We inspect tanks, stacks and ship hulls, and we want to stop building scaffolding just to look at a weld. I need a tethered inspection drone with guarded blades and a camera that tilts from straight up to straight down. Thirty a year. The camera is chosen: body 124 x 71 x 47 mm, lens 72 mm across and 83 mm long, 0.8 kg, 1/4-20 tripod thread. So is the ground unit: 400 V DC, 3.5 kW peak, through a 5 mm tether of 28 g/m with an earth core for the frame. The winder pulls back with 5 N. We work up to 50 m.

It touches things. When it leans sideways on a wall, the wall must stay 60 mm from the blade tips, yet it also has to fly through 800 mm openings. Keep it under 750 mm long, not counting whatever leads the tether away. Aim for 7.2 kg without tether. For gusts it needs 1.5 times its hover thrust, tether included, for 5 s. It must take a 3 g landing, come down by itself from 50 m if the tether's power fails, and stay steerable on the way down with one dead motor. Tanks are dusty and damp.

Hardware should cost us under 15,000 euros each, camera included, with no more than 1,000 euros of tooling for any one piece. We assemble and test in house, and have the usual outside suppliers: machining, castings, composites, sheet and tube work, moulding and forming of plastics, printing, springs, gears and circuit boards.

---

**What the tether and the walls ask for**

1. **Lift.** 50 m of tether weighs 50 x 0.028 x 9.81 = 13.7 N. With the winder's 5 N the pull is about 19 N. My weight list comes to 7.64 kg, or 75 N, so hover needs 94 N and a gust 141 N.

2. **Landing.** At 3 g each side takes 7.64 x 9.81 x 3 / 2, about 110 N.

**Eight rotors in four corners**

3. Four large single rotors would need less power, but one dead motor leaves a corner with no lift. Eight 229 mm propellers laid flat in two rows are 4 x 229 = 916 mm long, over the 750 limit. Four coaxial pairs fit, 444 mm apart across and 270 along. The blades span 673 mm.

4. I take 9.2 N per propeller at 11,600 rpm and 0.0182 N m per newton, both still to be tested. Hover is 94 / 8 = 11.7 N and 0.21 N m each, against the 3115 motor's 0.35 rated. At 17,800 rpm a rotor gives 9.2 x (17,800 / 11,600)² = 21.7 N for 0.39 N m, against 0.45 peak.

5. Hover with the tether out takes about 2.9 kW. The converter gives 3.2 kW, so gusts need a second source. A 47 Wh battery on the 48 V bus adds up to 85 A, and is also the landing reserve.

**Guards that are wide for walls and narrow for openings**

6. A fixed guard that keeps walls 60 mm off is 673 + 2 x 60 = 793 mm wide, which leaves under 4 mm a side in the opening. So four hoops fold, two a side. Standing 26° from level they hold a wall 73 mm or more from the tips. Folded by 30°, the aircraft is 706 mm wide over its feet, and the bars' outer faces are still 12 mm beyond the tips.

7. Gear sectors (module 1.25, 32-tooth size) make the upper and lower hoop mirror each other, so their weights nearly cancel. One 3 N m servo a side drives them 2 to 1, for about 5.5 N m after losses. The bar stands 79 mm from its pivot's level, so a wall pushing with 5.5 / 0.079 = 70 N slips the servo's clutch. The hoops then fold onto horns on the hinge blocks.

8. The lower hoops are the landing gear. A heel on each cheek rests on a post, so landings bypass the gears. Four heels share 110 N x 162 mm = 17.8 N m; at 17 mm from the pivot that is 262 N each. The 22 x 0.8 leg sees 27 MPa of bending at its clamp: 55 N x cos 26° x 147 mm / 272 mm³.

**An H of tubes**

9. The hoops must be hung beyond the discs. Diagonal arms would end at the motors and still need extensions. Two cross tubes, with a short boom from each motor block, do both jobs. All are 25 x 0.8.

10. A pair's 43 N at 172 mm bends the cross tube by 7.4 N m; a 3 g landing, 55 N at 348 mm, by 19.1. The weakest section is the 12 mm lead port between the deck clamps. With no help from the decks it sees about 34 and 88 MPa, or 100 and 265 at the hole's edge with a factor of 3. 6061-T6 yields above 240, so the edge may yield a little in the hardest landing.

11. Carbon would be lighter. Aluminium costs less, takes drilled ports and clamps, and lets the decks carry the earth. I accept the extra weight.

**A tether that must not steer the aircraft**

12. A stiff rod would put 19 N about 390 mm aft, 7.4 N m. Each rear rotor would need about 6.9 N more, 18.6 of its 21.7 N. So the rod is a light 7 x 5 tube on an open coil spring, and the tether runs through the spring. It bends until the pull acts about 86 mm aft (estimate). Where the spring leaves its clamp, 17 mm aft, it sees 19 N x 69 mm = 1.3 N m, and the 2.5 mm wire 32 x 1300 / (π x 2.5³) = 850 MPa.

**Camera ahead of the decks**

13. The tilt axis lies 72 mm ahead of the decks, so the view is open up and down. The camera body's weight behind the axis balances the lens in front. A 10 mm error on 1.2 kg is 0.12 N m; the servo gives 1 N m rated and 3 peak, so it drives directly. The far side runs on a flanged ball bearing. Rubber buffers carry the yoke, with catch posts in case they tear.

14. Lens down and fully extended, the camera reaches 89 mm below the tubes. The feet reach 116.

**Heat without tank dust on the converter**

15. Six 600 W modules make 48 V from 400 V. Two fans blow through a closed duct over a finned sink, past the board. The converter board is to be varnished, and the pan drains.

**How the pieces are made at 30 a year**

- Cross tubes, booms, hoop bars: sawn and drilled in jigs. Hoop elbows: 6063, bent at R 49.
- Decks, motor and hinge plates, tray: laser-cut sheet, flat, anodised. The yoke is 5052 with two bends.
- Cheeks: laser-cut 7075 with reamed bush seats; the gear sectors are milled.
- Clamps, hinge blocks, lamp housings: milled 6061. Pins, posts, hubs: turned.
- Pinions and idlers: hobbed from hardened 42CrMo4.
- Motor blocks, plugs, belly pan, cradle, rod fittings: PA12 from powder, so no moulds.
- Top cover: ASA, vacuum-formed over one raised tool, so all its sides have draft. An injection mould would break the tooling limit.
- Bought: motors, propellers, servos, speed controllers, converter modules, battery, fans, computer, modem, sensors, camera, bushes, bearing, connectors and screws.

**Leads**

- Motor leads run inside the cross tubes; hoop servo and lamp leads go on through the front booms. Lead holes in decks, motor plates and tubes have grommets.
- The tether is clamped between ribs before it reaches its plug, so the plug carries no pull.
- Two camera leads hang in loops laid at 5 diameters, with no slip ring.

**Order of assembly and service**

1. Lay both cross tubes on the lower deck and bolt on the finished upper deck.
2. Bond motor blocks and booms; fit clamps, corner posts, plates and motors.
3. Build each hinge aside, clamp it on its boom, then bolt in the hoops and fit the end plates.
4. Hang the converter, belly pan, tether rod and gimbal.
5. Slide the battery in from the right; fit cover, tether plug and propellers.

Four screws free the cover. The rod comes off with two, and the battery with four, reached under the cover.

**Check against the brief**

The earth leads to the hinge plates, hoops, yoke, heat sink and tether rod are still missing from the model that follows, and hold up its release, as do the cross tubes' wall and the quotes for cost.

- 60 mm from walls: met, 73 mm at the upper bars, but only for a steady lean up to 25 N (2 N m rated / 0.079 m). Above about 70 N the hoops fold and leave 12 mm. So the flight controller needs a wall mode, still to be set up, which the pilot switches on before he touches and which limits the lean to 10°, for 94 x tan 10° = 17 N; what gusts, knocks and rubbing along the wall add is to be tested.
- 800 mm opening: met for square ones, 706 mm folded. A round one leaves only about 7 mm in level flight, and can't be passed straight up or down, as the aircraft is about 890 mm over its corners. Are any of yours round? They would need a smaller frame and propellers. Shrunk to 800 / 890, these would take about 2.9 x 890 / 800 = 3.2 kW in hover, all the converter gives, so the full 50 m would be out of reach.
- 750 mm long: met, 651 mm.
- 7.2 kg: missed, estimated at 7.64. Aluminium and the 0.36 kg battery are the causes. Carbon tubes, decks and hoops in place of 1.3 kg of aluminium would save about 1.3 x (1 - 1.55 / 2.7) = 0.55 kg, going by the densities, but cost more and need their own earth leads: is that worth it to you?
- 50 m on 3.5 kW: to be tested. The steady reserve is only about 7 % of thrust. How hot the converter gets at 3.2 kW isn't shown: its losses, the air through the duct and the sink's temperature have to be worked out.
- 1.5 times hover thrust for 5 s: to be tested; estimated 165 / 94 = 1.76 for 9 s.
- Tilt, and the camera's fit: met, 90° each way. The 124 mm body sits in a 134 mm cradle and the 72 mm lens in a 78 mm hole, and the body's corners swing at 62 mm, inside the yoke's 72. The life of the looped leads is to be tested.
- 3 g landing: to be tested by drops. Each boom passes on 55 N x 176 mm = 9.7 N m of twist. With screws at 1 kN, friction holds about 15 at the hinge's four but only 7.5 at the motor block's two, where a pin and the glue must take the rest. The cross tubes' lead ports reach 265 MPa against a yield of 240, so before release these tubes need a 1 mm wall, for about 265 x 0.8 = 212 MPa, or a sum that counts the decks' help.
- Landing without power: to be tested. 21 s at 2.9 kW is 17 Wh of the 25 held back.
- One dead motor: to be tested. Without tether load a corner needs 18.7 N of the lone rotor's 21.7. With 50 m out an even share is 23.5, so until load is shifted it may sink faster than we like. The speed controllers report a motor that stops, and the flight controller must then shift load to the other diagonal: the tether pulls 86 mm aft, so the rear pair carries 94 / 2 + 19 x 86 / 270 = 53 N, and with 18.7 N on its weak corner the other takes 34 N, of 43.
- Dust and damp: to be tested. A third fan draws outside air under the cover, past the speed controllers and the distribution board, which must be varnished too. The aircraft isn't explosion-proof: can any of your tanks hold flammable gas or dust?
- Earth: missed beyond the hinge blocks and at the yoke, heat sink and tether rod. The decks are joined to the tether's earth. Anodising insulates, so the clamped joints from the decks out to the hinge blocks, and those between cheeks and hoop legs, must be masked before it and sealed against damp once bolted. At the corners the clamps and motor plates carry the earth past the glue. But the pivot pins, which hold the hinge plates, are glued in, the hoops turn on them in PTFE-lined bushes, the hoop bars are glued on, and the yoke hangs on rubber. The tether's spring and rod are held in nylon, and the heat sink only by the converter board. Leads must bridge all these. Where they can be fastened in the crowded hinges, and how they bend through the 30° fold clear of cheeks and blades, has to be worked out. Continuity to the outer pieces is then to be measured.
- Cost: not costed, neither the 15,000 euros nor the 1,000 of tooling for a piece; both need quotes before release. Aluminium in place of carbon, flat laser parts, printed nylon and a single forming tool serve it.
- Other weak spots: at the worst tilt the camera's loops hang only about 8 mm above the floor on landing (estimate), so the flight controller must level the camera first. And the spring wire is highly stressed if the aircraft leans hard against the tether, 1,130 MPa with the pull 30° forward; its fatigue life has to be worked out.

design.py (build123d, millimetres) builds the pieces and their assembly, and ends with product, the parts list, where each made piece names the folder of its shop programs. Its other words: bodies: what moves as one, the first standing still; joins: how the copies of a body hold; joints: a tree, each at 0 in the pose drawn; stops: copies that meet at the end of a range; couples: gears, screws, belts and cables; cables: drawn only; order: each copy with the way it comes from, and how far; show: about six seconds of the product at work; yearly: how many are made in a year; spec: the ratings, loads, sizes and flows of such a product; drives: what moves each axis; tools: tool points with their payload; balances: it walks, flies, swims or balances. Part 1 of 4:

FILE: design.py
"""Tethered coaxial inspection multirotor with a tilting camera and four folding guard hoops."""

import math

from build123d import *

# x points to the aircraft's left and y aft. Heights are from the plane of the tubes; it hovers with the tether rod's tip at the floor.

SIDES = (1, -1)
X, Y, Z = Vector(1, 0, 0), Vector(0, 1, 0), Vector(0, 0, 1)
M3, M3_FREE, M4, M4_FREE, M25_FREE, TAPPING_PILOT = 3, 3.2, 4, 4.3, 2.7, 2.3
WASHER_D, WASHER_T, WASHER_ROOM, LARGE_WASHER_T = 7, 0.5, 7.5, 1
SHEET = 2
LEAD_IN = 0.3
BOND = 0.4  # glue gap on the diameter

# H frame
ROTOR_X, ROTOR_Y, HINGE_Y = 222, 135, 298
TUBE_D, TUBE_WALL = 25, 0.8
CROSS_PAST, BOOM_SHORT = 6, 14  # the cross tube runs on past the rotor axis, and the boom ends short of it
BOOM_PAST = 10  # the boom ends this far past the middle of the hinge
CROSS_L = 2 * (ROTOR_X + CROSS_PAST)
BOOM_L = HINGE_Y + BOOM_PAST - ROTOR_Y - BOOM_SHORT
PORT_D, BOOM_PORT, CORNER_PORT = 12, 46, 2.5  # cable ports: back from the middle of the hinge, and inward from the rotor axis
PLUG_WALL, PLUG_FLANGE, BOOM_PLUG_L, ELBOW_PLUG_L = 1.4, 1, 8, 21
CLAMP_H, CLAMP_T, CLAMP_PITCH, CLAMP_EAR, CLAMP_GAP, CLAMP_ROUND = 15, 6, 31, 3, 0.2, 2
DECK_Z = CLAMP_H + SHEET  # outer face of the lower deck and of each motor plate
UPPER_T = 1.5
UPPER_Z = CLAMP_H + UPPER_T  # top of the upper deck
DECK_CLAMP_X = 50
LUG_H, LUG_W, DECK_PINCH = 6.5, 8, 7  # the lugs by which two clamp halves are drawn together
KEY_D, KEY_L = 3, 6  # spring pins through the clamps' crowns clock and stop each tube

# Motor blocks: x outward, y toward the hinge
BLOCK_CLAMP_X, BLOCK_CLAMP_Y = -27, 32
BLOCK_HALF, BLOCK_WAY, BLOCK_WINDOW, HEAD_ROOM = 18, 21, (18, 12), 6.6
CORNER_POST = (CLAMP_PITCH / 2, -CLAMP_PITCH / 2)
POST_D = 6
MOTOR_HOLES, MOTOR_OPEN = 19, 8  # motor base: 4 x M3 on a 19 mm circle
MOTOR_LEAD, MOTOR_GROMMET = 11.5, 8
MARKER_W, MARKER_H, MARKER_T = 16, 38, 3

# 3115 outrunner and 9 x 4.5 inch propeller
BELL_D, BELL_LOW, BELL_HIGH, BELL_CONE, SEAT_Z, SEAT_D = 37.3, 7.5, 25, 29, 31, 14
BASE_D, BASE_T, STATOR_D, SHAFT_D, SHAFT_TOP = 27, 4.5, 31, 5, 49
PROP_R, PROP_PITCH, HUB_D, HUB_H, CONE_D, CONE_H = 114.3, 114.3, 14, 8, 9.4, 3
BLADE = [(5, 9, 4.5, 0), (14, 13, 3.5, 1.5), (30, 21, 2.4, 3), (55, 19, 1.9, 4.5), (85, 14, 1.4, 6), (106, 9, 1, 6.8), (PROP_R, 4, 0.8, 7)]  # radius, chord, thickness, rise
BLADE_STEEPEST = 38
BLADE_ANGLES = {(1, -1, 1): 80, (1, -1, -1): 110, (1, 1, 1): 42, (1, 1, -1): 75, (-1, -1, 1): 95, (-1, -1, -1): 28, (-1, 1, 1): 60, (-1, 1, -1): 76}

# Hoops
PIVOT_X, PIVOT_Z = 14, 20  # from the boom's axis
HOOP_ANGLE, HOOP_REACH = 26, 180
HOOP_FOLD = 30  # to the stop, where the bars stand in line with the blade tips, well above and below them
ELBOW_D, ELBOW_WALL, ELBOW_R, ELBOW_START, ELBOW_END = 22, 0.8, 49, 8, 105
BAR_D, BAR_L, BAR_BOLT = 24, 276, 120
COLLAR_Y, COLLAR_L, COLLAR_D, FOOT_W = 160, 22, 33, 30
COLLAR_TAB, COLLAR_TAB_AT = (9, 8), (-8, 15)  # on the inboard shoulder
HOOP_CLAMP_H, HOOP_CLAMP_PITCH, HOOP_CLAMPS = 12.5, 28, (10, 30)
HOOP_PINCH = sum(HOOP_CLAMPS) / 2

# Hinges: x outward, y across the pivots, z along the boom toward its end
CHEEK_T, CHEEK_LOBE, CHEEK_EAR = 3, 7.5, 3.6
PLATE_Z = 17.5  # inner face of both hinge plates
BLOCK_W, BOSS_R, CAP_Z, CAP_TAP = 22, 6.5, 6.5, 6.5
HORN_FOOT, HORN_TIP, HORN_W = 4, 14, 4.5  # the folded hoop's clamp lies on the horn's flank, this far from the legs' axis
PIN_D, PIN_COLLAR, JOURNAL_D, PIN_PLAY, PIN_TAP = 7, 9, 6, 0.03, 7
BUSH_D, BUSH_L, BUSH_FLANGE, BUSH_WALL = 8, 4, 12, 1  # flanged composite bush 6 x 8 x 4 in each cheek, its seat chamfered by one wall under the flange
CHEEK_FACE, END_PLAY = HOOP_CLAMP_H + CHEEK_T, 0.15  # the play takes up the tolerance of the clamped tube
SHOULDER_Z = HOOP_CLAMP_H - 0.2
SLEEVE_L = round(PLATE_Z - CHEEK_FACE - BUSH_WALL - END_PLAY, 2)
STOP_POST, HEEL_W = (31, 0), 7
PLATE_POSTS = [(-14, 22.5), (-14, -22.5), STOP_POST]
PIVOTS = [(PIVOT_X, k * PIVOT_Z) for k in SIDES]
PLATE_HALF, PLATE_HIGH = 19, 26

# Hoop drive
MODULE, SECTOR_TEETH, PINION_TEETH, BACKLASH = 1.25, 32, 16, 0.08
SECTOR_STEP = 360 / SECTOR_TEETH
DRIVE_TEETH = [k * SECTOR_STEP for k in range(-1, 11)]  # degrees inward from the line of the pivots
MATE_TEETH = [(k + 0.5) * SECTOR_STEP for k in range(-2, 6)]
SECTOR_FOOT = 18.95  # radius at which a flank runs into its round root
IDLER_ANGLE, IDLER_GAP, PINION_GAP = 5 * SECTOR_STEP, MODULE * (SECTOR_TEETH + PINION_TEETH) / 2, MODULE * PINION_TEETH
IDLER = (PIVOT_X - IDLER_GAP * math.sin(math.radians(IDLER_ANGLE)), PIVOT_Z - IDLER_GAP * math.cos(math.radians(IDLER_ANGLE)))
SERVO_L, SERVO_W, SERVO_AXIS, SERVO_UP, SERVO_DOWN, SERVO_BOSS = 40, 20, 10, 10.4, 15, 1.6
SERVO_SEAMS, SEAM, SERVO_BOLTS = (-12, -3), 0.4, (34, 14)  # the case is in three parts, bolted through from the end plate
EAR_L, EAR_T, EAR_PITCH, EAR_ACROSS = 54, 2.5, 48, 10  # standard servo: 48 x 10 hole pattern
SPLINE_TEETH, SPLINE_D, SPLINE_ROOT, SPLINE_L = 25, 5.9, 5.4, 3.8  # 25-tooth servo spline
PINION_ANGLE = 180 - math.degrees(math.asin((SERVO_AXIS - IDLER[1]) / PINION_GAP))
PINION = (IDLER[0] + PINION_GAP * math.cos(math.radians(PINION_ANGLE)), SERVO_AXIS)
SPLINE_TOP = SERVO_UP + SERVO_BOSS + SPLINE_L
PINION_Z, PINION_W, IDLER_Z, IDLER_W, IDLER_L, IDLER_HUB = 12.2, 3.6, 12.3, 3.4, 5, 10
STUD_D, STUD_HEAD, STUD_L = 7, 1.5, 5.3
SERVO_SPACER = PLATE_Z - EAR_T
EAR_HOLES = [(x * EAR_ACROSS / 2, y * EAR_PITCH / 2) for x in SIDES for y in SIDES]

# Inspection lamps on the front hinges, with the pilot's camera beside the left one and a wall distance sensor beside the right one
LAMP_W, LAMP_H, LAMP_T, LAMP_TAP = 17, 60, 12, 6.5
COB_W, COB_L, COB_T = 8, 48, 1.6
LAMP_WAY, WAY_D, LAMP_WINDOW = (-2, 7), 4, 9.6  # cable way across lamp and pod, open to the back of the LED
POD_X, POD_W, POD_H, POD_T = -1, 30, 24, 12
EYE_X, EYE_D, EYE_L = 2, 12, 9
POD_SCREWS = [(-3, -8), (9.5, 7.8)]

# Decks and what they carry
DECK_FRONT, DECK_REAR, UPPER_HALF, LOWER_HALF, DECK_CORNER = -160, 276, 81, 68, 8
DECK_POSTS = [(s * 62, y) for y in (-38, 40, 266) for s in SIDES]
CLAMP_BOLTS = [(s * DECK_CLAMP_X, e * ROTOR_Y + k * CLAMP_PITCH / 2) for s in SIDES for e in SIDES for k in SIDES]
UPPER_WINDOWS = [(42, -155, -146), (42, -124, -111), (40, 197, 245)]  # half width, front, rear; the first two let the cooling air in
LOWER_WINDOWS = [(26, -152, -110), (42, -82, -54), (40, 62, 242)]
LINER, LINER_T = (46, 56, 248), 0.5  # closes the window over the converter
CLINCH_HOLE, CLINCH_SHANK, CLINCH_D, CLINCH_H, DECK_STUD_L = 4.2, 0.9, 6.3, 1.5, 6  # self-clinching M3 nut and M4 stud
ESC_X, ESC_Y, ESC_W, ESC_L, ESC_H, ESC_PITCH, ESC_SEAT = (-35, -12, 12, 35), 88, 20, 38, 12, 20, 9
ESCS = [(x, e * ESC_Y) for e in SIDES for x in ESC_X]
ESC_SCREWS = [(x, y + k * ESC_PITCH / 2) for x, y in ESCS for k in SIDES]
BUS_GROMMET, BIG_GROMMET, SMALL_GROMMET, TAP_GROMMET = 28, 16, 12, 6
LEAD_PORTS = [(x, e * ROTOR_Y) for e in SIDES for x in ESC_X]
PAYLOAD_PORTS = [(s * 56, -62) for s in SIDES]
BUS_X, BUS_Y, BUS_PITCH = 46.5, 17, 11  # the converter's pigtail leaves the distribution board on the left, the battery's on the right
BUS_PORT, BATTERY_PORT = (BUS_X, BUS_Y), (-BUS_X, BUS_Y)
HIGH_X = -53.5  # the 400 V connectors lie along the right side
INLET_PORT, MODEM_PORT, DATA_PORT = (HIGH_X, 6), (-62.5, 170), (62, 184)
BOARD_T, BOARD_SPACER = 1.6, 6
PDB_W, PDB_L = 140, 100  # distribution board
PDB_Z = UPPER_Z + BOARD_SPACER
PDB_SCREWS = [(s * 55, e * 45) for s in SIDES for e in SIDES]
XT30, XT90 = (10.2, 5.2, 6, 6, 11), (21, 10.5, 6, 12, 24)  # power connectors: width, height, length of socket, nose and plug
XT30_ROW, XT30_PITCH, XT30_PIN = 44, 5, 1.8
XT90_PITCH, SWITCH_PLUG = 11, (8, 4, 3, 4, 7)  # the battery's power poles, and the small plug for its switch
BRAKE_SOCKET, BRAKE_PORT, BRAKE_Y = (0, -33.5), (0, -59), -30  # the brake resistor hangs under the upper deck
BRAKE_L, BRAKE_W, BRAKE_H, BRAKE_FOOT, BRAKE_SPAN = 27.3, 28, 14.8, 3, 49  # 25 W housing, with holes 18.3 x 19.8 apart
BRAKE_SCREWS = [(k * 18.3 / 2, k * 19.8 / 2) for k in SIDES]
HEADER_X, HEADER_H = 64, 4.5  # a row of keyed headers along each side, and the height of their contacts
HEADERS = {"hoop servo": -33, "tilt servo": -21, "computer": -21, "fan": -11, "lamp": -1, "strip": 7.5, "controller": 24}
TRAY_SCREWS = [(s * 21, e * 24) for s in SIDES for e in SIDES]
TRAY_W, TRAY_L, FC_W, FC_L, FC_H = 52, 58, 35, 54, 16
DAMPER, DAMPER_TAP, BUFFER, BUFFER_TAP = 10, 4, 15, 5  # rubber mounts, as high as wide: under the tray and over the yoke
BATTERY_Y, BATTERY_W, BATTERY_L, BATTERY_H = 83, 110, 64, 25  # between the decks
BATTERY_SCREWS = [(s * 51, e * 26) for s in SIDES for e in SIDES]
BATTERY_SOCKETS, BATTERY_LOOP = ((XT90, 0), (SWITCH_PLUG, -20)), -102  # on its right end; the leads loop out past the deck's edge
BAY_FAN_Y = 170  # it draws the air from under the cover
COMPUTER_Y, COMPUTER_W, COMPUTER_L, COMPUTER_H, COMPUTER_EAR = 221, 100, 62, 28, 3
COMPUTER_SCREWS = [(s * 54, e * 20) for s in SIDES for e in SIDES]
CLINCH_NUTS = ESC_SCREWS + [(x, COMPUTER_Y + y) for x, y in COMPUTER_SCREWS]
MODEM_Y, MODEM_W, MODEM_L, MODEM_H = 235, 118, 52, 26
MODEM_SCREWS = [(s * 45, 20) for s in SIDES]
SOCKET, SOCKET_D = (-25, -97), 16  # M16 x 1 panel socket
EARTH = (25, -97)  # earth stud with its M4 ring terminal
RING_TERMINAL_HOLE = 4.3  # hole in the ring
RING_TERMINAL_B = 8  # ring's outer diameter
RING_TERMINAL_T = 0.75  # ring thickness
RING_TERMINAL_F = 7  # from the stud's axis to the sleeve
RING_TERMINAL_H = 10  # sleeve length
RING_TERMINAL_BARREL = 3.3  # barrel's outer diameter; its bore is BARREL - 2 T
RING_TERMINAL_BARRELL = 4.8  # barrel length
RING_TERMINAL_SLEEVE = 4.3  # sleeve diameter before crimping

# Top cover
COVER_WALL, COVER_ROUND, COVER_GAP, TAPE = 1, 4, 0.4, 0.2
COVER_SECTION = [(80, UPPER_Z), (78.7, 42), (66, 74)]
COVER_PROFILE = [(-157.5, UPPER_Z), (-156.5, 34), (-122, 74), (120, 74), (250, 67), (257, 42), (258.5, UPPER_Z)]
COVER_POST_L = 50
CHANNEL_HALF, CHANNEL_END, CHANNEL_RAMP = 42, 172, 45  # the channel's run aft
COVER_POSTS = [(s * 23.5, y) for y in (-58, 158) for s in SIDES]
BUTTON_X, BUTTON_Z, BUTTON_D = 52, 54, 8
SATELLITE_Y, SATELLITE_S, SATELLITE_H = 222, 38, 11  # receiver and compass, under the tail of the roof and far from the bus

# Belly pan, converter and cooling
PAN_FRONT, PAN_REAR, PAN_Z, PAN_WALL, PAN_BOSS, PAN_SEAT = -48, 274, -61.5, 1.3, 10.5, 3
NOSE_FRONT, NOSE_HALF, NOSE_H, INTAKE_D, INTAKE_HUB, INTAKE_RING, GUARD_BAR = -76, 43.5, 40, 34, 10, 22, 1.3  # two round intakes in line with the fans
VENT_W, VENT_H, VENT_PITCH, VENTS, SIDE_VENTS = 4, 30, 6, 17, (47.5, 53.5)
FLOW_AT, FLOW_SIZE, FLOW_EYES, FLOW_EYE_D = (-54, -19), (20, 24, 12), (-6, 6), 8  # flow camera and lidar look down through the floor
RADIO_AT, RADIO_SIZE = (54, -19), (14, 22, 6)
FAN_S, FAN_T, FAN_BORE, FAN_HUB, FAN_PITCH, FAN_PLAY, FAN_LIP = 40, 20, 37.4, 21, 32, 0.2, 2
FAN_X, FAN_Y, FAN_Z = FAN_S / 2 + FAN_PLAY, -6, -DECK_Z - FAN_PLAY - FAN_S / 2
FAN_SCREWS = [(k * FAN_PITCH / 2, k * FAN_PITCH / 2) for k in SIDES]
FAN_LEAD = (44, -20.5)
BULKHEAD, DUCT_GAP, THROAT_Y = 3, 0.6, 25  # a closed duct leads the air from the fans to the fins, past the board
DRAINS, DRAIN_D = [(0, -36), (0, 70), (0, 262)] + [(s * 45, y) for s in SIDES for y in (2, 242)], 2.5
CONVERTER_Y, CONVERTER_W, CONVERTER_L, CONVERTER_SPACER = 163, 120, 170, 8
CONVERTER_SCREWS = [(s * 55, y) for s in SIDES for y in (-62, 40)]
INLET_Y, TAP_Y, BELLY_HEADERS, BELLY_HEADER_Y = 135, 188, (37, 43, 49, 55), 113  # 400 V connectors; headers for the fans and lower lights
TERMINAL_Y, TERMINALS = 85.5, {"Plus": (37, 5), "Minus": (52.5, 4)}  # x and thread: the minus lug doesn't fit the plus screw, so they can't be swapped
TERMINAL_S, TERMINAL_H, TERMINAL_TAP, TERMINAL_PINS, TERMINAL_PIN, TERMINAL_HOLE = 10, 6, 5.6, 4.435, 1.13, 1.85  # REDCUBE board terminal with 3 x 3 pins
LUG_PALM, LUG_T, LUG_REACH, LUG_TUBE, LUG_BORE, LUG_BARREL, LUG_WASHER = 11, 2, 20.5, 6.8, 4.8, 9, 1  # tubular lug for 10 mm2
BRICK_L, BRICK_W, BRICK_T = 61, 23, 7
BRICK_YS = [-66, -42, -12, 12, 42, 66]
SINK_SPACER, PAD_T = 8, 1.5  # the screws squeeze each soft pad by a third before the spacers bottom
SINK_W, SINK_L, SINK_BASE, SINK_H, FIN_T, FIN_PITCH, FINS, SINK_TAP = 56, CONVERTER_L, 3, 24, 1, 5, 12, 5
SINK_RIB_X = 3 * FIN_PITCH  # the base is as thick as the threads are long in these two channels
SINK_SCREWS = [(s * SINK_RIB_X, e * y) for s in SIDES for e in SIDES for y in (27, 81)]
FIN_ROOT = -DECK_Z - CONVERTER_SPACER - BOARD_T - SINK_SPACER - SINK_BASE

# Position lights
STRIP_L, STRIP_W, STRIP_T, LEDS, LED_PITCH = 228, 10, 1, 14, 16.5
CARRIER_L, CARRIER_W, CARRIER_H, CARRIER_WALL = 232, 13.6, 3.6, 1.5
STRIP_FEED, FEED_D = -4 * LED_PITCH, 6
UPPER_STRIP, LOWER_STRIP = (130, 31.5), (82, -52.5)
STRIP_NOSE, CLIP_W, CLIP_T, CLIP_LIP = 10, 5, 1.5, 2.5

# Tether rod. It is a whip: a thin aluminium tube on an open coil spring, through which the tether runs from its clamp. It bends to the pull in any direction
# and holds the tether to a radius of 28 mm under 19 N, or 21 mm if that leans 30 deg forward. Stood on its tip it buckles under 2 N
ROD_D, ROD_WALL, ROD_SLOPE, TETHER_D = 7, 1, 11.5, 5
TETHER_DROP, TETHER_WAY = (ROD_D + TETHER_D) / 2 + 0.1, TETHER_D + 0.6
SPRING_FOOT, SPRING_D, SPRING_WIRE, SPRING_COILS, SPRING_L, SPRING_SEAT = (8, -75.8), 13, 2.5, 16, 64, 9  # 850 to 1130 MPa under those pulls
KNUCKLE_WALL, KNUCKLE_WEB, KNUCKLE_L = 1.8, 2, 18  # it joins spring and rod
ROD_ROOT, ROD_R, ROD_BEND, ROD_TIP, ROD_CAP = 84.4, 3000, 5, 114, 4
ROD_CHAMFER = 0.3  # the tether's jacket passes the rod's cut end
ROD_UP, ROD_DOWN = -11, 108  # lying on the ground, and pulled 30 deg forward of plumb
TIES = (27, 158, 324)
ROOT_SLOPE, TIP_SLOPE = math.radians(ROD_SLOPE), math.radians(ROD_SLOPE + ROD_BEND)
WHIP = Pos(0, *SPRING_FOOT) * Rot(-ROD_SLOPE, 0, 0)  # y along the spring
ROD_START = tuple((WHIP * Pos(0, SPRING_L + KNUCKLE_WEB, TETHER_DROP)).position)[1:]
HOVER = ROD_ROOT * math.sin(ROOT_SLOPE) + ROD_R * (math.cos(ROOT_SLOPE) - math.cos(TIP_SLOPE)) + (ROD_TIP + ROD_CAP) * math.sin(TIP_SLOPE) + ROD_D / 2 - ROD_START[1]
MOUNT_W, MOUNT_FRONT, MOUNT_REAR, MOUNT_STEP, MOUNT_ROOF = 28, -7, 56, -78, -67
SKIRT_T, SKIRT_REAR, SKIRT_LOW = 2, 50, -85  # two skirts hood the spring
GRIP_STEP, GRIP_REAR, GRIP_LOW, GRIP_HEEL, GRIP_SQUEEZE = 5.5, 17, -87, 2, 0.6  # the clamp bears on its heel, and takes the tether's pull and the spring's foot
RIB_Y, RIB_H, RIB_PITCH = 0, 0.7, 3.5  # ribs bite into the jacket from below and above in turn
GRIP_SCREWS, REAR_SCREWS = [(s * 10.4, 12) for s in SIDES], [(s * 8, 48) for s in SIDES]
MOUNT_SCREWS, MOUNT_POST_L = GRIP_SCREWS + REAR_SCREWS, 40  # posts hang the mount from the deck

# Gimbal: y and z from the tilt axis
TILT_Y, TILT_RANGE = -232, 90
BEARING_BORE, BEARING_D, BEARING_W, FLANGE_D, FLANGE_T = 5, 10, 4, 11.6, 0.8  # MF105 flanged ball bearing
BEARING_SEAT = BEARING_D - 0.01
YOKE_HALF, YOKE_T, YOKE_R, YOKE_FRONT, YOKE_BEND_END, YOKE_REAR = 80, 3, 4, 72, 128, 159
YOKE_Z = -DECK_Z - BUFFER  # top of the yoke's base
YOKE_BUFFERS = [(s * 60, y) for s in SIDES for y in (-ROTOR_Y, -82)]
CATCHES, CATCH_D, CATCH_L = [(s * 36, -ROTOR_Y) for s in SIDES], 8, 20  # they catch the yoke before the front buffers tear
YOKE_LOBE, YOKE_STOP, TILT_SPACER = 10, -6.7, 6
TILT_EARS_X = YOKE_HALF + YOKE_T + TILT_SPACER + EAR_T
ARM_FOOT = YOKE_Z + YOKE_R
ARM_TAIL = [(YOKE_FRONT, ARM_FOOT), (YOKE_BEND_END, ARM_FOOT), (YOKE_BEND_END, -15.5), (86, -15.5)]
TILT_EARS = [(SERVO_L / 2 - SERVO_AXIS + y, x) for x, y in EAR_HOLES]
CRADLE_HALF, CRADLE_WALL, CRADLE_FRONT, CRADLE_SIDE, CRADLE_REAR, CRADLE_LOW, CRADLE_TOP = 75, 8, -12, 22, 38, -49, 20
TILT_HUB_D, TILT_HUB_T, TILT_PILOT, TILT_HUB_TOP, TILT_HUB_SCREWS = 22, 2, 10, 4.2, 8
HUB_SEAT = round(TILT_EARS_X - SPLINE_TOP - CRADLE_HALF, 1)  # level with the end of the servo's spline
FACE_SCREWS = [(71, 15), (71, -19), (71, -43), (-71, -19), (-71, -43)]
FACE_CUT, FACE_TAB = 40, (85, 8, 22)
LENS_X, LENS_D, LENS_L, BARREL_D, ZOOM = 11, 72, 83, 58, 10
CAMERA_W, CAMERA_H, CAMERA_T, CAMERA_FRONT, CAMERA_LEFT, CAMERA_LOW = 124, 71, 47, 4, 58, -36
TRIPOD_Y, TRIPOD_PIN, TRIPOD_D = 26, 14, 6.35  # 1/4-20 UNC tripod screw with its locating pin
FINDER, FINDER_PITCH = (-48, -28), 22  # laser range finder
POINTER, POINTER_D, POINTER_L = (-24, -43), 6, 18
LOOP_TIE, LOOP_GAP, DATA_LEAD, POWER_LEAD = (-33.5, -162, -55), 3.4, 3.5, 2.4  # the camera's two cables are tied together where their loops rise to the yoke
DATA_PLUG, POWER_PLUG, LOOP_FRONT, LOOP_FOOT = 2, -4, TILT_Y + CRADLE_FRONT, -190  # each loop runs from its plug to the cradle's front and back, long enough for the whole tilt


def polar(r, degrees):
    return (r * math.cos(math.radians(degrees)), r * math.sin(math.radians(degrees)))


def holes(points, d):
    with Locations(*points):
        Circle(d / 2, mode=Mode.SUBTRACT)


def outline(points, radius=0, mode=Mode.ADD):
    """A polygon with rounded corners, in the open sketch."""
    with BuildSketch(mode=Mode.PRIVATE) as shape:
        Polygon(*points, align=None)
        if radius:
            fillet(shape.vertices(), radius)
    face = shape.sketch.face()
    add(face if face.normal_at().Z > 0 else -face, mode=mode)


def window(half, front, rear, radius=4, mode=Mode.SUBTRACT):
    with Locations((0, (front + rear) / 2)):
        RectangleRounded(2 * half, rear - front, radius, mode=mode)


def turned(points):
    """Revolves an outline of (radius, z) about z, in the open part."""
    with BuildSketch(Plane.XZ) as section:
        outline(points)
    revolve(section.sketch, Axis.Z)


def block(x0, x1, y0, y1, z0, z1, mode=Mode.ADD):
    with Locations(((x0 + x1) / 2, (y0 + y1) / 2, (z0 + z1) / 2)):
        Box(abs(x1 - x0), abs(y1 - y0), abs(z1 - z0), mode=mode)


def peg(start, way, d, length, mode=Mode.ADD):
    add(Solid.make_cylinder(d / 2, length, Plane(start, z_dir=way)), mode=mode)


def bore(start, way, d, length):
    peg(start, way, d, length, Mode.SUBTRACT)


def mouth(start, way, d, size=LEAD_IN):
    """The lead-in of a bore."""
    add(Solid.make_cone(d / 2 + size, d / 2, size, Plane(start, z_dir=way)), mode=Mode.SUBTRACT)


def tooth_half(teeth, r):
    """Half the angle that an involute tooth takes at radius r."""
    pitch_r, pressure = MODULE * teeth / 2, math.radians(20)
    roll = math.acos(min(pitch_r * math.cos(pressure) / r, 1))
    return math.degrees((math.pi * MODULE / 2 - BACKLASH) / 2 / pitch_r + math.tan(pressure) - pressure - math.tan(roll) + roll)


def flank(teeth, middle, foot, side):
    """Three points on one flank of a tooth, from foot to tip."""
    tip = MODULE * (teeth / 2 + 1)
    return [polar(r, middle + side * tooth_half(teeth, r)) for r in (foot, foot + 0.4 * (tip - foot), tip)]


def land(teeth, first, last, foot):
    """Up the first tooth, along the tips and down the last one, in the open line."""
    rise, fall = flank(teeth, first, foot, -1), flank(teeth, last, foot, 1)
    ThreePointArc(*rise)
    ThreePointArc(rise[2], polar(MODULE * (teeth / 2 + 1), (first + last) / 2), fall[2])
    ThreePointArc(*fall[::-1])


def pinion_sketch():
    step, base, root = 360 / PINION_TEETH, MODULE * PINION_TEETH / 2 * math.cos(math.radians(20)), MODULE * (PINION_TEETH / 2 - 1.25)
    half = tooth_half(PINION_TEETH, base)
    with BuildSketch() as gear:
        with BuildLine():
            for k in range(PINION_TEETH):
                a = k * step
                land(PINION_TEETH, a, a, base)
                Polyline(polar(base, a + half), polar(root + 0.3, a + half), polar(root, a + step / 2), polar(root + 0.3, a + step - half), polar(base, a + step - half))
        make_face()
    return gear.sketch


def spline_points(play=0.0):
    return [polar((SPLINE_ROOT if k % 2 else SPLINE_D) / 2 + play, k * 180 / SPLINE_TEETH) for k in range(2 * SPLINE_TEETH)]


# ---- Frame

CROSS_KEYS = [s * x for s in SIDES for x in (DECK_CLAMP_X, ROTOR_X + BLOCK_CLAMP_X)]
BOOM_KEYS = [((0, BLOCK_CLAMP_Y - BOOM_SHORT, 0), Z), ((0, BOOM_L - BOOM_PAST - CAP_Z, 0), -X)]


def make_cross_tube():
    with BuildPart() as tube:
        peg((-CROSS_L / 2, 0, 0), X, TUBE_D, CROSS_L)
        bore((-CROSS_L / 2, 0, 0), X, TUBE_D - 2 * TUBE_WALL, CROSS_L)
        for x in ESC_X:
            bore((x, 0, 0), Z, PORT_D, TUBE_D)
        for s in SIDES:
            bore((s * (ROTOR_X - CORNER_PORT), 0, 0), Y, PORT_D, TUBE_D)
        for x in CROSS_KEYS:
            bore((x, 0, 0), Z, KEY_D, TUBE_D)
    return tube.part


def make_boom():
    with BuildPart() as tube:
        peg((0, 0, 0), Y, TUBE_D, BOOM_L)
        bore((0, 0, 0), Y, TUBE_D - 2 * TUBE_WALL, BOOM_L)
        bore((0, BOOM_L - BOOM_PAST - BOOM_PORT, 0), -X, PORT_D, TUBE_D)
        for start, way in BOOM_KEYS:
            bore(start, way, KEY_D, TUBE_D)
    return tube.part


def tube_plug(tube_bore, length, bolt=None):
    """A cup that closes a tube flush with its end. At bolt it has a boss for a screw from each side,
    a flange that stops it in the tube, and a slot in line with the boss."""
    r = (tube_bore - BOND) / 2
    with BuildPart() as plug:
        turned([(0, 0), (r, 0), (r, 0.5 - length), (r - 0.5, -length), (r - PLUG_WALL, -length), (r - PLUG_WALL, -PLUG_WALL), (0, -PLUG_WALL)])
        if bolt:
            peg((PLUG_WALL / 2 - r, 0, -bolt), X, POST_D + 1, 2 * r - PLUG_WALL)
            bore((-r, 0, -bolt), X, TAPPING_PILOT, 2 * r)
            peg((0, 0, 0), Z, ELBOW_D - BOND, PLUG_FLANGE)
            block(-r + 2, r - 2, -1, 1, 0, PLUG_FLANGE, Mode.SUBTRACT)
    return plug.part


def make_boom_plug():
    return tube_plug(TUBE_D - 2 * TUBE_WALL, BOOM_PLUG_L)


def half_clamp(d, height, pitch, ribs=(0,), pinch=None, keyed=True):
    """A rib for each pair of through bolts. At pinch it has two low lugs, one plain and one tapped, for screws of its own."""
    half, faces = pitch / 2 + CLAMP_EAR, [z + k * CLAMP_T / 2 for z in ribs for k in (-1, 1)]
    if pinch and pinch > ribs[-1]:
        faces.append(pinch + LUG_W / 2)
    with BuildPart() as clamp:
        block(-half, half, CLAMP_GAP, height, faces[0], faces[-1])
        fillet(clamp.edges().filter_by(Axis.Y), CLAMP_ROUND)
        bore((0, 0, faces[0]), Z, d, faces[-1] - faces[0])
        for k in SIDES:
            for z in ribs:
                bore((k * pitch / 2, 0, z), Y, M3_FREE, height)
        if keyed:
            bore((0, 0, 0), Y, KEY_D, height)
        if pinch:
            block(-half, half, LUG_H, height, faces[1], faces[2], Mode.SUBTRACT)
            bore((pitch / 2, 0, pinch), Y, M3_FREE, LUG_H)
            bore((-pitch / 2, 0, pinch), Y, M3, LUG_H)
    return clamp.part


def make_tube_clamp():
    return half_clamp(TUBE_D, CLAMP_H, CLAMP_PITCH)


def make_deck_clamp():
    return half_clamp(TUBE_D, CLAMP_H, CLAMP_PITCH, pinch=DECK_PINCH)


def make_hoop_clamp():
    return half_clamp(ELBOW_D, HOOP_CLAMP_H, HOOP_CLAMP_PITCH, HOOP_CLAMPS, HOOP_PINCH, keyed=False)


def deck_outline(half, windows):
    window(half, DECK_FRONT, DECK_REAR, DECK_CORNER, Mode.ADD)
    for opening in windows:
        window(*opening)
    holes(CLAMP_BOLTS + DECK_POSTS, M3_FREE)
    holes(PAYLOAD_PORTS, BIG_GROMMET)
    holes([BUS_PORT], BUS_GROMMET)


def make_upper_deck():
    with BuildPart() as deck:
        with BuildSketch():
            deck_outline(UPPER_HALF, UPPER_WINDOWS)
            holes(LEAD_PORTS, PORT_D)
            holes([BATTERY_PORT], BUS_GROMMET)
            holes([BRAKE_PORT], BIG_GROMMET)
            holes([(-x, BRAKE_Y + y) for x, y in BRAKE_SCREWS], M3_FREE)
            holes([DATA_PORT], SMALL_GROMMET)
            holes([(0, BAY_FAN_Y)], FAN_BORE - 1)
            holes(TRAY_SCREWS + PDB_SCREWS + COVER_POSTS + [(x, BATTERY_Y + y) for x, y in BATTERY_SCREWS] + [(x, BAY_FAN_Y - y) for x, y in FAN_SCREWS], M3_FREE)
            holes(CLINCH_NUTS, CLINCH_HOLE)
        extrude(amount=UPPER_T / 2, both=True)
    return deck.part


def make_lower_deck():
    with BuildPart() as deck:
        with BuildSketch():
            deck_outline(LOWER_HALF, LOWER_WINDOWS)
            holes([INLET_PORT], SMALL_GROMMET)
            holes([MODEM_PORT, FLOW_AT, RADIO_AT], TAP_GROMMET)
            holes([SOCKET], SOCKET_D + 0.2)
            holes([EARTH], M4_FREE)
            holes(YOKE_BUFFERS + CATCHES, M4)
            holes(MOUNT_SCREWS + [(x, CONVERTER_Y + y) for x, y in CONVERTER_SCREWS] + [(x, MODEM_Y + y) for x, y in MODEM_SCREWS], M3_FREE)
        extrude(amount=SHEET / 2, both=True)
    return deck.part


def make_deck_liner():
    with BuildPart() as liner:
        with BuildSketch():
            window(*LINER, mode=Mode.ADD)
        extrude(amount=LINER_T / 2, both=True)
    return liner.part


BLOCK_BOLTS = [(BLOCK_CLAMP_X, k * CLAMP_PITCH / 2) for k in SIDES] + [(k * CLAMP_PITCH / 2, BLOCK_CLAMP_Y) for k in SIDES]
MOTOR_SCREWS = [polar(MOTOR_HOLES / 2, 45 + 90 * k) for k in range(4)]
PLATE_EDGE = CLAMP_PITCH / 2 + CLAMP_EAR + 0.5


def make_motor_plate():
    inner, end = BLOCK_CLAMP_X - CLAMP_EAR - 0.5, BLOCK_CLAMP_Y + CLAMP_EAR + 0.5
    with BuildPart() as plate:
        with BuildSketch():
            outline([(inner, -PLATE_EDGE), (PLATE_EDGE, -PLATE_EDGE), (PLATE_EDGE, end), (-PLATE_EDGE, end), (-PLATE_EDGE, PLATE_EDGE), (inner, PLATE_EDGE)], CLAMP_EAR)
            holes(BLOCK_BOLTS + [CORNER_POST] + MOTOR_SCREWS, M3_FREE)
            holes([(0, 0)], MOTOR_OPEN)
            holes([(MOTOR_LEAD, 0)], MOTOR_GROMMET)
        extrude(amount=SHEET / 2, both=True)
    return plate.part


def make_motor_block():
    """A sleeve for each tube, backed by both motor plates."""
    inner, end, notch = BLOCK_CLAMP_X + CLAMP_T / 2 + 0.2, BLOCK_CLAMP_Y - CLAMP_T / 2 - 0.2, CLAMP_PITCH / 2 - POST_D / 2 - 0.5
    near, side = MOTOR_SCREWS[0][0] - HEAD_ROOM / 2, MOTOR_SCREWS[0][1] + HEAD_ROOM / 2
    with BuildPart() as core:
        with BuildSketch():
            outline([(inner, -BLOCK_HALF), (notch, -BLOCK_HALF), (notch, -notch), (BLOCK_HALF, -notch), (BLOCK_HALF, end), (-BLOCK_HALF, end), (-BLOCK_HALF, BLOCK_HALF), (inner, BLOCK_HALF)], 1)
            outline([(near, -side), (BLOCK_HALF - 1.6, -side), (BLOCK_HALF - 1.6, side), (near, side)], 3, Mode.SUBTRACT)  # room for the motor leads and screws
            holes(MOTOR_SCREWS[1:3], HEAD_ROOM)
        extrude(amount=CLAMP_H, both=True)
        bore((0, 0, 0), Y, BLOCK_WAY, end)
        for way, start, face in ((-X, -CROSS_PAST, -inner), (Y, BOOM_SHORT, end)):
            bore(way * start, way, TUBE_D + BOND, face - start)
            mouth(way * face, -way, TUBE_D + BOND, 0.5)
        with BuildSketch(Plane.XZ):  # window on the cross tube's flank
            with Locations((inner, 0)):
                SlotOverall(2 * BLOCK_WINDOW[0], BLOCK_WINDOW[1])
        extrude(amount=BLOCK_HALF, mode=Mode.SUBTRACT)
    return core.part


def make_marker():
    with BuildPart() as marker:
        with BuildSketch():
            RectangleRounded(MARKER_W, MARKER_H, 1.5)
        extrude(amount=MARKER_T)
        block(-MARKER_W / 2, -1, 1 - CLAMP_H, CLAMP_H - 1, -4, 0)  # pad on the motor block
    return marker.part


# ---- Hoops

def make_hoop_elbow():
    with BuildPart() as elbow:
        with BuildLine() as path:
            FilletPolyline((ELBOW_START, 0), (HOOP_REACH, 0), (HOOP_REACH, HINGE_Y - ELBOW_END), radius=ELBOW_R)
        with BuildSketch(Plane.YZ.offset(ELBOW_START)):
            Circle(ELBOW_D / 2)
            Circle(ELBOW_D / 2 - ELBOW_WALL, mode=Mode.SUBTRACT)
        sweep(path=path.wire())
        bore((HOOP_REACH, HINGE_Y - BAR_BOLT, -ELBOW_D), Z, M3_FREE, 2 * ELBOW_D)
    return elbow.part


def make_elbow_plug():
    return tube_plug(ELBOW_D - 2 * ELBOW_WALL, ELBOW_PLUG_L, BAR_BOLT - ELBOW_END)


def make_hoop_bar():
    with BuildPart() as bar:
        peg((0, -BAR_L / 2, 0), Y, BAR_D, BAR_L)
        bore((0, -BAR_L / 2, 0), Y, ELBOW_D + BOND, BAR_L)
        for k in SIDES:
            bore((0, k * BAR_BOLT, -BAR_D), Z, M3_FREE, 2 * BAR_D)
    return bar.part


def make_foot_collar():
    with BuildPart() as collar:
        with BuildSketch():
            Circle(COLLAR_D / 2)
            with Locations((0, -COLLAR_D / 4 - 0.5)):
                RectangleRounded(FOOT_W, COLLAR_D / 2 + 1, 6)
            with Locations(COLLAR_TAB_AT):
                RectangleRounded(*COLLAR_TAB, 1)
            holes([(0, 0)], ELBOW_D + BOND)
        extrude(amount=COLLAR_L / 2, both=True)
        for k in SIDES:
            mouth((0, 0, k * COLLAR_L / 2), -k * Z, ELBOW_D + BOND, 0.8)
    return collar.part


# ---- Hinges

CHEEK_BOLTS = [(t, k * HOOP_CLAMP_PITCH / 2) for t in HOOP_CLAMPS for k in SIDES]
SECTOR_ZERO = -90 - HOOP_ANGLE  # the line of the pivots, on a cheek


def on_cheek(x, y):
    """A point of the hinge, on the cheek of a hoop that stands on its stop."""
    return tuple(Vector(x - PIVOT_X, y - PIVOT_Z).rotate(Axis.Z, -HOOP_ANGLE))[:2]


def sector_sketch(teeth, cut):
    """The gear sector: with its teeth, or the plain blank."""
    middles = sorted(SECTOR_ZERO - a for a in teeth)
    half, root = tooth_half(SECTOR_TEETH, SECTOR_FOOT), MODULE * (SECTOR_TEETH / 2 - 1.25)
    first, last = middles[0] - half, middles[-1] + half
    with BuildSketch() as sector:
        with BuildLine():
            if cut:
                for a in middles:
                    land(SECTOR_TEETH, a, a, SECTOR_FOOT)
                for a in middles[:-1]:
                    ThreePointArc(polar(SECTOR_FOOT, a + half), polar(root - 0.1, a + SECTOR_STEP / 2), polar(SECTOR_FOOT, a + SECTOR_STEP - half))
            else:
                land(SECTOR_TEETH, middles[0], middles[-1], SECTOR_FOOT)
            Polyline(polar(SECTOR_FOOT, last), polar(CHEEK_LOBE, last), (0, 0), polar(CHEEK_LOBE, first), polar(SECTOR_FOOT, first))
        make_face()
    return sector.sketch


def cheek(teeth=(), hand=1, cut=True, seat=BUSH_D):
    """The bush goes in from +z, where the finished seat has its chamfer."""
    near, far = HOOP_CLAMPS
    side = HOOP_CLAMP_PITCH / 2
    heel = [on_cheek(STOP_POST[0] + k * HEEL_W / 2, POST_D / 2) for k in (-1, 1)]
    with BuildPart() as part:
        with BuildSketch():
            outline([(0, CHEEK_LOBE), (0, -CHEEK_LOBE), (near - 3, -side - 2), *heel, (far + 2, -side - 2), (far + 2, side), (near - 3, side)])
            Circle(CHEEK_LOBE)
            with Locations(*CHEEK_BOLTS):
                Circle(CHEEK_EAR)
            if teeth:
                add(sector_sketch(teeth, cut))
            holes(CHEEK_BOLTS, M3_FREE)
            holes([(0, 0)], seat)
        extrude(amount=CHEEK_T / 2, both=True)
        if seat == BUSH_D:
            mouth((0, 0, CHEEK_T / 2), -Z, BUSH_D, BUSH_WALL)
        if hand < 0:
            mirror(about=Plane.XZ, mode=Mode.REPLACE)
    return part.part


def make_plain_cheek():
    return cheek()


def make_mirrored_cheek():
    return cheek(hand=-1)


def make_drive_cheek():
    return cheek(DRIVE_TEETH)


def make_mate_cheek():
    return cheek(MATE_TEETH, -1)


def hinge_block_sketch():
    waist, folded, reach = TUBE_D / 2 + 5, HOOP_ANGLE + HOOP_FOLD, HOOP_CLAMPS[0] - CLAMP_T / 2

    def on_hoop(k, legs, across):
        x, y, _ = Vector(legs, across).rotate(Axis.Z, folded)
        return PIVOT_X + x, k * (PIVOT_Z + y)

    with BuildSketch() as profile:
        with BuildLine():
            for k in SIDES:
                Polyline((CLAMP_GAP, k * PIVOT_Z), on_hoop(k, reach - HORN_W, HORN_TIP), on_hoop(k, reach, HORN_TIP), on_hoop(k, reach, HORN_FOOT), on_hoop(k, BOSS_R, 0))
                ThreePointArc(on_hoop(k, BOSS_R, 0), Vector(PIVOT_X, k * PIVOT_Z) + polar(BOSS_R, k * folded / 2), (PIVOT_X + BOSS_R, k * PIVOT_Z))
            Line((CLAMP_GAP, PIVOT_Z), (CLAMP_GAP, -PIVOT_Z))
            ThreePointArc((PIVOT_X + BOSS_R, PIVOT_Z), (waist, 0), (PIVOT_X + BOSS_R, -PIVOT_Z))
        make_face()
        holes([(0, 0)], TUBE_D)
    return profile.sketch

def make_hinge_block():
    with BuildPart() as part:
        extrude(hinge_block_sketch(), BLOCK_W / 2, both=True)
        for x, y in PIVOTS:
            bore((x, y, -BLOCK_W / 2), Z, PIN_D, BLOCK_W)
            for k in SIDES:
                mouth((x, y, k * BLOCK_W / 2), -k * Z, PIN_D)
        for y in SIDES:
            for z in SIDES:
                bore((CLAMP_GAP, y * CLAMP_PITCH / 2, z * CAP_Z), X, M3, CAP_TAP)
    return part.part


def hinge_plate_outline(inner):
    nose, neck = STOP_POST[0] + 4, 6
    half = [(nose, 3), (STOP_POST[0] - 1, neck), (PLATE_HALF + 4, neck), (PLATE_HALF, 14), (PLATE_HALF, PLATE_HIGH), (inner, PLATE_HIGH)]
    if inner < -PLATE_HALF:
        half[-1:] = [(-PLATE_HALF + 4, PLATE_HIGH), (-PLATE_HALF - 2, LAMP_H / 2), (inner, LAMP_H / 2)]
    outline(half + [(x, -y) for x, y in reversed(half)], 2)
    holes(PIVOTS + PLATE_POSTS, M3_FREE)


def make_hinge_plate():
    with BuildPart() as plate:
        with BuildSketch():
            hinge_plate_outline(-PLATE_HALF)
            holes([(0, 0)], TUBE_D + 0.4)
        extrude(amount=SHEET / 2, both=True)
    return plate.part


def make_servo_plate():
    with BuildPart() as plate:
        with BuildSketch():
            hinge_plate_outline(PINION[0] - LAMP_W / 2)
            holes([(PINION[0] + x, y) for x, y in EAR_HOLES] + [IDLER], M3_FREE)
            holes([PINION], WASHER_ROOM)
            holes(POD_SCREWS, M25_FREE)
        extrude(amount=SHEET / 2, both=True)
    return plate.part


JOURNAL = [(JOURNAL_D / 2 - LEAD_IN, PLATE_Z), (JOURNAL_D / 2 - 0.01, PLATE_Z - LEAD_IN), (JOURNAL_D / 2 - 0.01, SHOULDER_Z)]
PIN_BODY = (PIN_D - PIN_PLAY) / 2
PIN_HEAD_END = JOURNAL + [(PIN_COLLAR / 2, SHOULDER_Z), (PIN_COLLAR / 2, BLOCK_W / 2)]  # the collar stops the pin in its block
PIN_LEAD_END = JOURNAL + [(PIN_BODY - 0.2, SHOULDER_Z), (PIN_BODY, SHOULDER_Z - LEAD_IN), (PIN_BODY, -BLOCK_W / 2)]


def make_pivot_pin():
    with BuildPart() as pin:
        turned([(0, PLATE_Z), *PIN_HEAD_END, *[(r, -z) for r, z in reversed(PIN_LEAD_END)], (0, -PLATE_Z)])
        for k in SIDES:
            bore((0, 0, k * PLATE_Z), -k * Z, M3, PIN_TAP)
    return pin.part


def ring(outside, inside, length):
    with BuildPart() as part:
        peg((0, 0, 0), Z, outside, length)
        bore((0, 0, 0), Z, inside, length)
    return part.part


def make_pivot_sleeve():
    return ring(BUSH_FLANGE, JOURNAL_D + 0.1, SLEEVE_L)


def make_plate_post():
    with BuildPart() as post:
        Cylinder(POST_D / 2, 2 * PLATE_Z)
        chamfer(post.edges().filter_by(GeomType.CIRCLE), LEAD_IN)
        for k in SIDES:
            bore((0, 0, k * PLATE_Z), -k * Z, M3, PIN_TAP)
    return post.part


def make_pinion():
    with BuildPart() as gear:
        extrude(pinion_sketch(), PINION_W)
        with BuildSketch():
            outline(spline_points(0.02))
        extrude(amount=PINION_W, mode=Mode.SUBTRACT)
    return gear.part


def make_idler():
    with BuildPart() as gear:
        extrude(pinion_sketch(), IDLER_W)
        peg((0, 0, 0), Z, IDLER_HUB, IDLER_L)
        bore((0, 0, 0), Z, STUD_D, IDLER_L)
        mouth((0, 0, IDLER_L), -Z, STUD_D)
    return gear.part


STUD_PROFILE = [(STUD_D / 2 - LEAD_IN, 0), (STUD_D / 2 - 0.025, -LEAD_IN), (STUD_D / 2 - 0.025, -STUD_L), (IDLER_HUB / 2, -STUD_L), (IDLER_HUB / 2, -STUD_L - STUD_HEAD)]


def make_idler_stud():
    with BuildPart() as stud:
        turned([(M3 / 2, 0), *STUD_PROFILE, (M3 / 2, -STUD_L - STUD_HEAD)])
    return stud.part


def make_lamp_housing():
    with BuildPart() as housing:
        with BuildSketch():
            RectangleRounded(LAMP_W, LAMP_H, 2)
        extrude(amount=LAMP_T)
        with BuildSketch(Plane.XY.offset(LAMP_T)):
            RectangleRounded(COB_W + 2, COB_L + 2, 2.5)
        extrude(amount=-COB_T, mode=Mode.SUBTRACT)
        for x, y in EAR_HOLES:
            bore((x, y, 0), Z, M3, LAMP_TAP)
        bore((-LAMP_W / 2, *LAMP_WAY), X, WAY_D, LAMP_W)
        with BuildSketch(Plane((0, *LAMP_WAY))):
            SlotOverall(LAMP_WINDOW, WAY_D)
        extrude(amount=LAMP_T, mode=Mode.SUBTRACT)
    return housing.part


def make_sensor_pod():
    with BuildPart() as pod:
        with BuildSketch():
            with Locations((POD_X, 0)):
                RectangleRounded(POD_W, POD_H, 4)
        extrude(amount=POD_T)
        chamfer(pod.edges().group_by(Axis.Z)[-1], 1.5)
        bore((EYE_X, 0, POD_T), -Z, EYE_D + BOND, EYE_L)
        mouth((EYE_X, 0, POD_T), -Z, EYE_D + BOND, 0.5)
        bore((*IDLER, 0), Z, 6.6, 2.2)  # over the idler's screw
        for x, y in POD_SCREWS:
            bore((x, y, 0), Z, 3.5, 5.5)
        bore((POD_X - POD_W / 2, *LAMP_WAY), X, WAY_D, POD_W / 2)
    return pod.part


# ---- Body

COVER_LEAN = math.degrees(math.atan2(COVER_SECTION[0][0] - COVER_SECTION[1][0], COVER_SECTION[1][1] - COVER_SECTION[0][1]))
COVER_FLOOR = UPPER_Z + COVER_POST_L + COVER_WALL


def cover_body(inset, foot=10):
    """The faceted body of the cover, set in by inset and drawn on down by foot."""
    def lowered(low, high):
        return (low[0] + (low[0] - high[0]) * foot / (high[1] - low[1]), low[1] - foot)

    section = [lowered(*COVER_SECTION[:2])] + COVER_SECTION[1:]
    profile = [lowered(*COVER_PROFILE[:2])] + COVER_PROFILE[1:-1] + [lowered(*COVER_PROFILE[:-3:-1])]
    with BuildPart() as body:
        for plane, points, mode in ((Plane.YZ, profile, Mode.ADD), (Plane.XZ, section + [(-x, z) for x, z in reversed(section)], Mode.INTERSECT)):
            with BuildSketch(plane):
                outline(points)
                if inset:
                    offset(amount=-inset, kind=Kind.INTERSECTION)
            extrude(amount=DECK_REAR, both=True, mode=mode)
        fillet(body.edges().filter_by(lambda e: e.center().Z > UPPER_Z - foot + inset + 0.1), COVER_ROUND - inset)
        shift = inset * math.tan(math.radians(CHANNEL_RAMP / 2))
        with BuildSketch(Plane.XY.offset(COVER_FLOOR - inset)):
            with Locations((0, (CHANNEL_END + DECK_FRONT) / 2)):
                RectangleRounded(2 * (CHANNEL_HALF + shift), CHANNEL_END - DECK_FRONT + 2 * shift, 10 + shift)
        extrude(amount=10, taper=CHANNEL_RAMP - 90, mode=Mode.SUBTRACT)
    return body.part


def on_cover(points, z):
    """Where a side of the cover lies at height z."""
    (a, low), (b, high) = points
    return a + (b - a) * (z - low) / (high - low)


BUTTON = Plane((BUTTON_X, on_cover(COVER_PROFILE[4:6], BUTTON_Z), BUTTON_Z), z_dir=(0, COVER_PROFILE[4][1] - COVER_PROFILE[5][1], COVER_PROFILE[5][0] - COVER_PROFILE[4][0]))
TAIL = Vector(0, *COVER_PROFILE[4]) - Vector(0, *COVER_PROFILE[3])
SATELLITE = Plane(Vector(0, *COVER_PROFILE[3]) + TAIL * (SATELLITE_Y - COVER_PROFILE[3][0]) / TAIL.Y, x_dir=X, z_dir=TAIL.cross(X)).offset(COVER_WALL)
UPPER_STRIP_X = on_cover(COVER_SECTION[:2], UPPER_STRIP[1])
COVER_HOLES = [((x, y, COVER_FLOOR), -Z, M3_FREE) for x, y in COVER_POSTS] + [(BUTTON.origin, -BUTTON.z_dir, BUTTON_D)]
COVER_HOLES += [((s * UPPER_STRIP_X, UPPER_STRIP[0] + STRIP_FEED, UPPER_STRIP[1]), -s * X, WAY_D) for s in SIDES]


def make_top_cover():
    with BuildPart() as cover:
        add(cover_body(0))
        add(cover_body(COVER_WALL), mode=Mode.SUBTRACT)
        split(bisect_by=Plane.XY.offset(UPPER_Z + COVER_GAP))
        for start, way, d in COVER_HOLES:
            bore(Vector(start) - way * 12, way, d, 24)
    return cover.part


def duct(grow):
    """From the fans to the heat sink: the inside of the duct, grown by so much."""
    mouth_half, throat_half = FAN_S + 2 * FAN_PLAY, SINK_W / 2 + DUCT_GAP
    with BuildPart() as way:
        for y, half, roof in ((FAN_Y + BULKHEAD, mouth_half, FAN_Z + FAN_BORE / 2 - 0.5), (THROAT_Y, throat_half, FIN_ROOT), (CONVERTER_Y - SINK_L / 2 - DUCT_GAP, throat_half, FIN_ROOT)):
            with BuildSketch(Plane.XZ.offset(-y)):
                outline([(k * (half + grow), z) for k in SIDES for z in (PAN_Z + PAN_WALL, roof + grow)[::k]])
        loft(ruled=True)
    return way.part


def make_belly_pan():
    floor, half, fans = PAN_Z + PAN_WALL, LOWER_HALF - PAN_WALL, FAN_S + 2 * FAN_PLAY
    baffle, side, lip = CONVERTER_Y + SINK_L / 2 + DUCT_GAP, SINK_W / 2 + DUCT_GAP, FAN_Y - FAN_T - FAN_PLAY
    with BuildPart() as pan:
        with BuildSketch(Plane.XY.offset(PAN_Z)):
            window(LOWER_HALF, PAN_FRONT, PAN_REAR, 4, Mode.ADD)
        extrude(amount=-DECK_Z - PAN_Z)
        with BuildSketch(Plane.XY.offset(PAN_Z)):
            window(NOSE_HALF, NOSE_FRONT, PAN_FRONT + 4, 3, Mode.ADD)
        extrude(amount=NOSE_H)
        chamfer(pan.edges().group_by(Axis.Z)[0], 0.6)
        with BuildSketch(Plane.XY.offset(floor)):
            window(NOSE_HALF - PAN_WALL, NOSE_FRONT + PAN_WALL, PAN_FRONT + 4, 3 - PAN_WALL, Mode.ADD)
        extrude(amount=NOSE_H - 2 * PAN_WALL, mode=Mode.SUBTRACT)
        with BuildSketch() as intake:
            Circle(INTAKE_D / 2)
            Circle((INTAKE_RING + GUARD_BAR) / 2, mode=Mode.SUBTRACT)
            Circle((INTAKE_RING - GUARD_BAR) / 2)
            Circle(INTAKE_HUB / 2, mode=Mode.SUBTRACT)
            for k in SIDES:
                Rectangle(INTAKE_D + 2, GUARD_BAR, rotation=k * 45, mode=Mode.SUBTRACT)
        for s in SIDES:
            extrude(Plane((s * FAN_X, NOSE_FRONT, PAN_Z + NOSE_H / 2), z_dir=Y) * intake.sketch, PAN_WALL, Y, mode=Mode.SUBTRACT)
        with BuildSketch(Plane.XY.offset(floor)):
            window(half, PAN_FRONT + PAN_WALL, PAN_REAR - PAN_WALL, 2, Mode.ADD)
            holes(DECK_POSTS, PAN_BOSS)
        extrude(amount=-PAN_Z, mode=Mode.SUBTRACT)
        block(-half, half, FAN_Y, FAN_Y + BULKHEAD, floor, -DECK_Z)
        add(duct(PAN_WALL))
        add(duct(0), mode=Mode.SUBTRACT)
        block(-half, half, baffle, baffle + PAN_WALL, floor, -DECK_Z)
        block(-side, side, baffle, baffle + PAN_WALL, floor, FIN_ROOT, Mode.SUBTRACT)
        for s in SIDES:
            block(s * side, s * (side + PAN_WALL), baffle - SINK_L - 2 * DUCT_GAP, baffle, floor, FIN_ROOT + SINK_BASE - 1)
            # Each fan stands in a pocket that the deck closes
            for x0, x1 in ((0, FAN_LIP), (fans - FAN_LIP, fans + PAN_WALL)):
                block(s * x0, s * x1, lip - PAN_WALL, lip, floor, FAN_LEAD[1] - 3)
                block(s * x0, s * x1, lip, FAN_Y, floor, FAN_Z - FAN_S / 2)
            block(s * fans, s * (fans + PAN_WALL), lip, FAN_Y, floor, FAN_LEAD[1] - 3)
            block(s * (FAN_X - 2), s * (FAN_X + 2), lip, FAN_Y, floor, FAN_Z - FAN_S / 2)
            bore((s * FAN_X, FAN_Y, FAN_Z), Y, FAN_BORE - 1, BULKHEAD)
            block(s * (FAN_LEAD[0] - 1.1), s * (FAN_LEAD[0] + 1.1), FAN_Y, FAN_Y + BULKHEAD, FAN_LEAD[1] - 1.1, -DECK_Z, Mode.SUBTRACT)
            bore((s * LOWER_HALF, LOWER_STRIP[0] + STRIP_FEED, LOWER_STRIP[1]), -s * X, WAY_D, PAN_WALL)
            nose = LOWER_STRIP[0] - CARRIER_L / 2 - 0.2  # a wedge shields the front end of each light
            with BuildSketch(Plane.XY.offset(LOWER_STRIP[1])):
                outline([(s * LOWER_HALF, nose), (s * (LOWER_HALF + CARRIER_H), nose), (s * (LOWER_HALF + CARRIER_H), nose - 3), (s * LOWER_HALF, nose - STRIP_NOSE + 0.4)])
            extrude(amount=CARRIER_W / 2, both=True)
        beside, behind = [s * x for s in SIDES for x in SIDE_VENTS], [(k - (VENTS - 1) / 2) * VENT_PITCH for k in range(VENTS)]
        for y, places in ((PAN_FRONT, beside), (PAN_REAR - PAN_WALL, behind)):  # more air in beside the nose, and all out at the rear
            with BuildSketch(Plane.XZ.offset(-y)):
                with Locations(*[(x, FAN_Z - 3) for x in places]):
                    SlotOverall(VENT_H, VENT_W, rotation=90)
            extrude(amount=-PAN_WALL, mode=Mode.SUBTRACT)
        for y in FLOW_EYES:
            bore((FLOW_AT[0], FLOW_AT[1] + y, PAN_Z), Z, FLOW_EYE_D + BOND, PAN_WALL)
        for x, y in DECK_POSTS:
            bore((x, y, PAN_Z), Z, HEAD_ROOM, -DECK_Z - PAN_SEAT - PAN_Z)
            bore((x, y, PAN_Z), Z, 3.4, -PAN_Z)
        for x, y in MOUNT_SCREWS:
            peg((x, y, floor), Z, 10, -DECK_Z - MOUNT_POST_L - floor)
            bore((x, y, PAN_Z), Z, 3.4, -PAN_Z)
            bore((x, y, -DECK_Z - MOUNT_POST_L), Z, POST_D + 0.6, MOUNT_POST_L)
        for x, y in DRAINS:
            bore((x, y, PAN_Z), Z, DRAIN_D, PAN_WALL)
    return pan.part


ROD_WAY = Vector(0, *polar(1, -ROD_SLOPE))


def tether_groove(side):
    """Ribbed, in the mount (1) or the clamp (-1)."""
    level, width, depth = SPRING_FOOT[1], TETHER_D + 0.2, (TETHER_D - GRIP_SQUEEZE) / 2
    with BuildSketch(Plane((0, MOUNT_FRONT, level + side * (depth - width)), x_dir=X, z_dir=Y)) as groove:
        SlotOverall(2 * width, width, rotation=90)
    extrude(groove.sketch, GRIP_STEP - MOUNT_FRONT, Y, mode=Mode.SUBTRACT)
    mouth((0, MOUNT_FRONT, level), Y, width, 1.5)
    for k in (0,) if side > 0 else SIDES:
        peg((0.2 - TETHER_D / 2, RIB_Y + k * RIB_PITCH, level + side * (depth + RIB_H)), X, 4 * RIB_H, TETHER_D - 0.4)
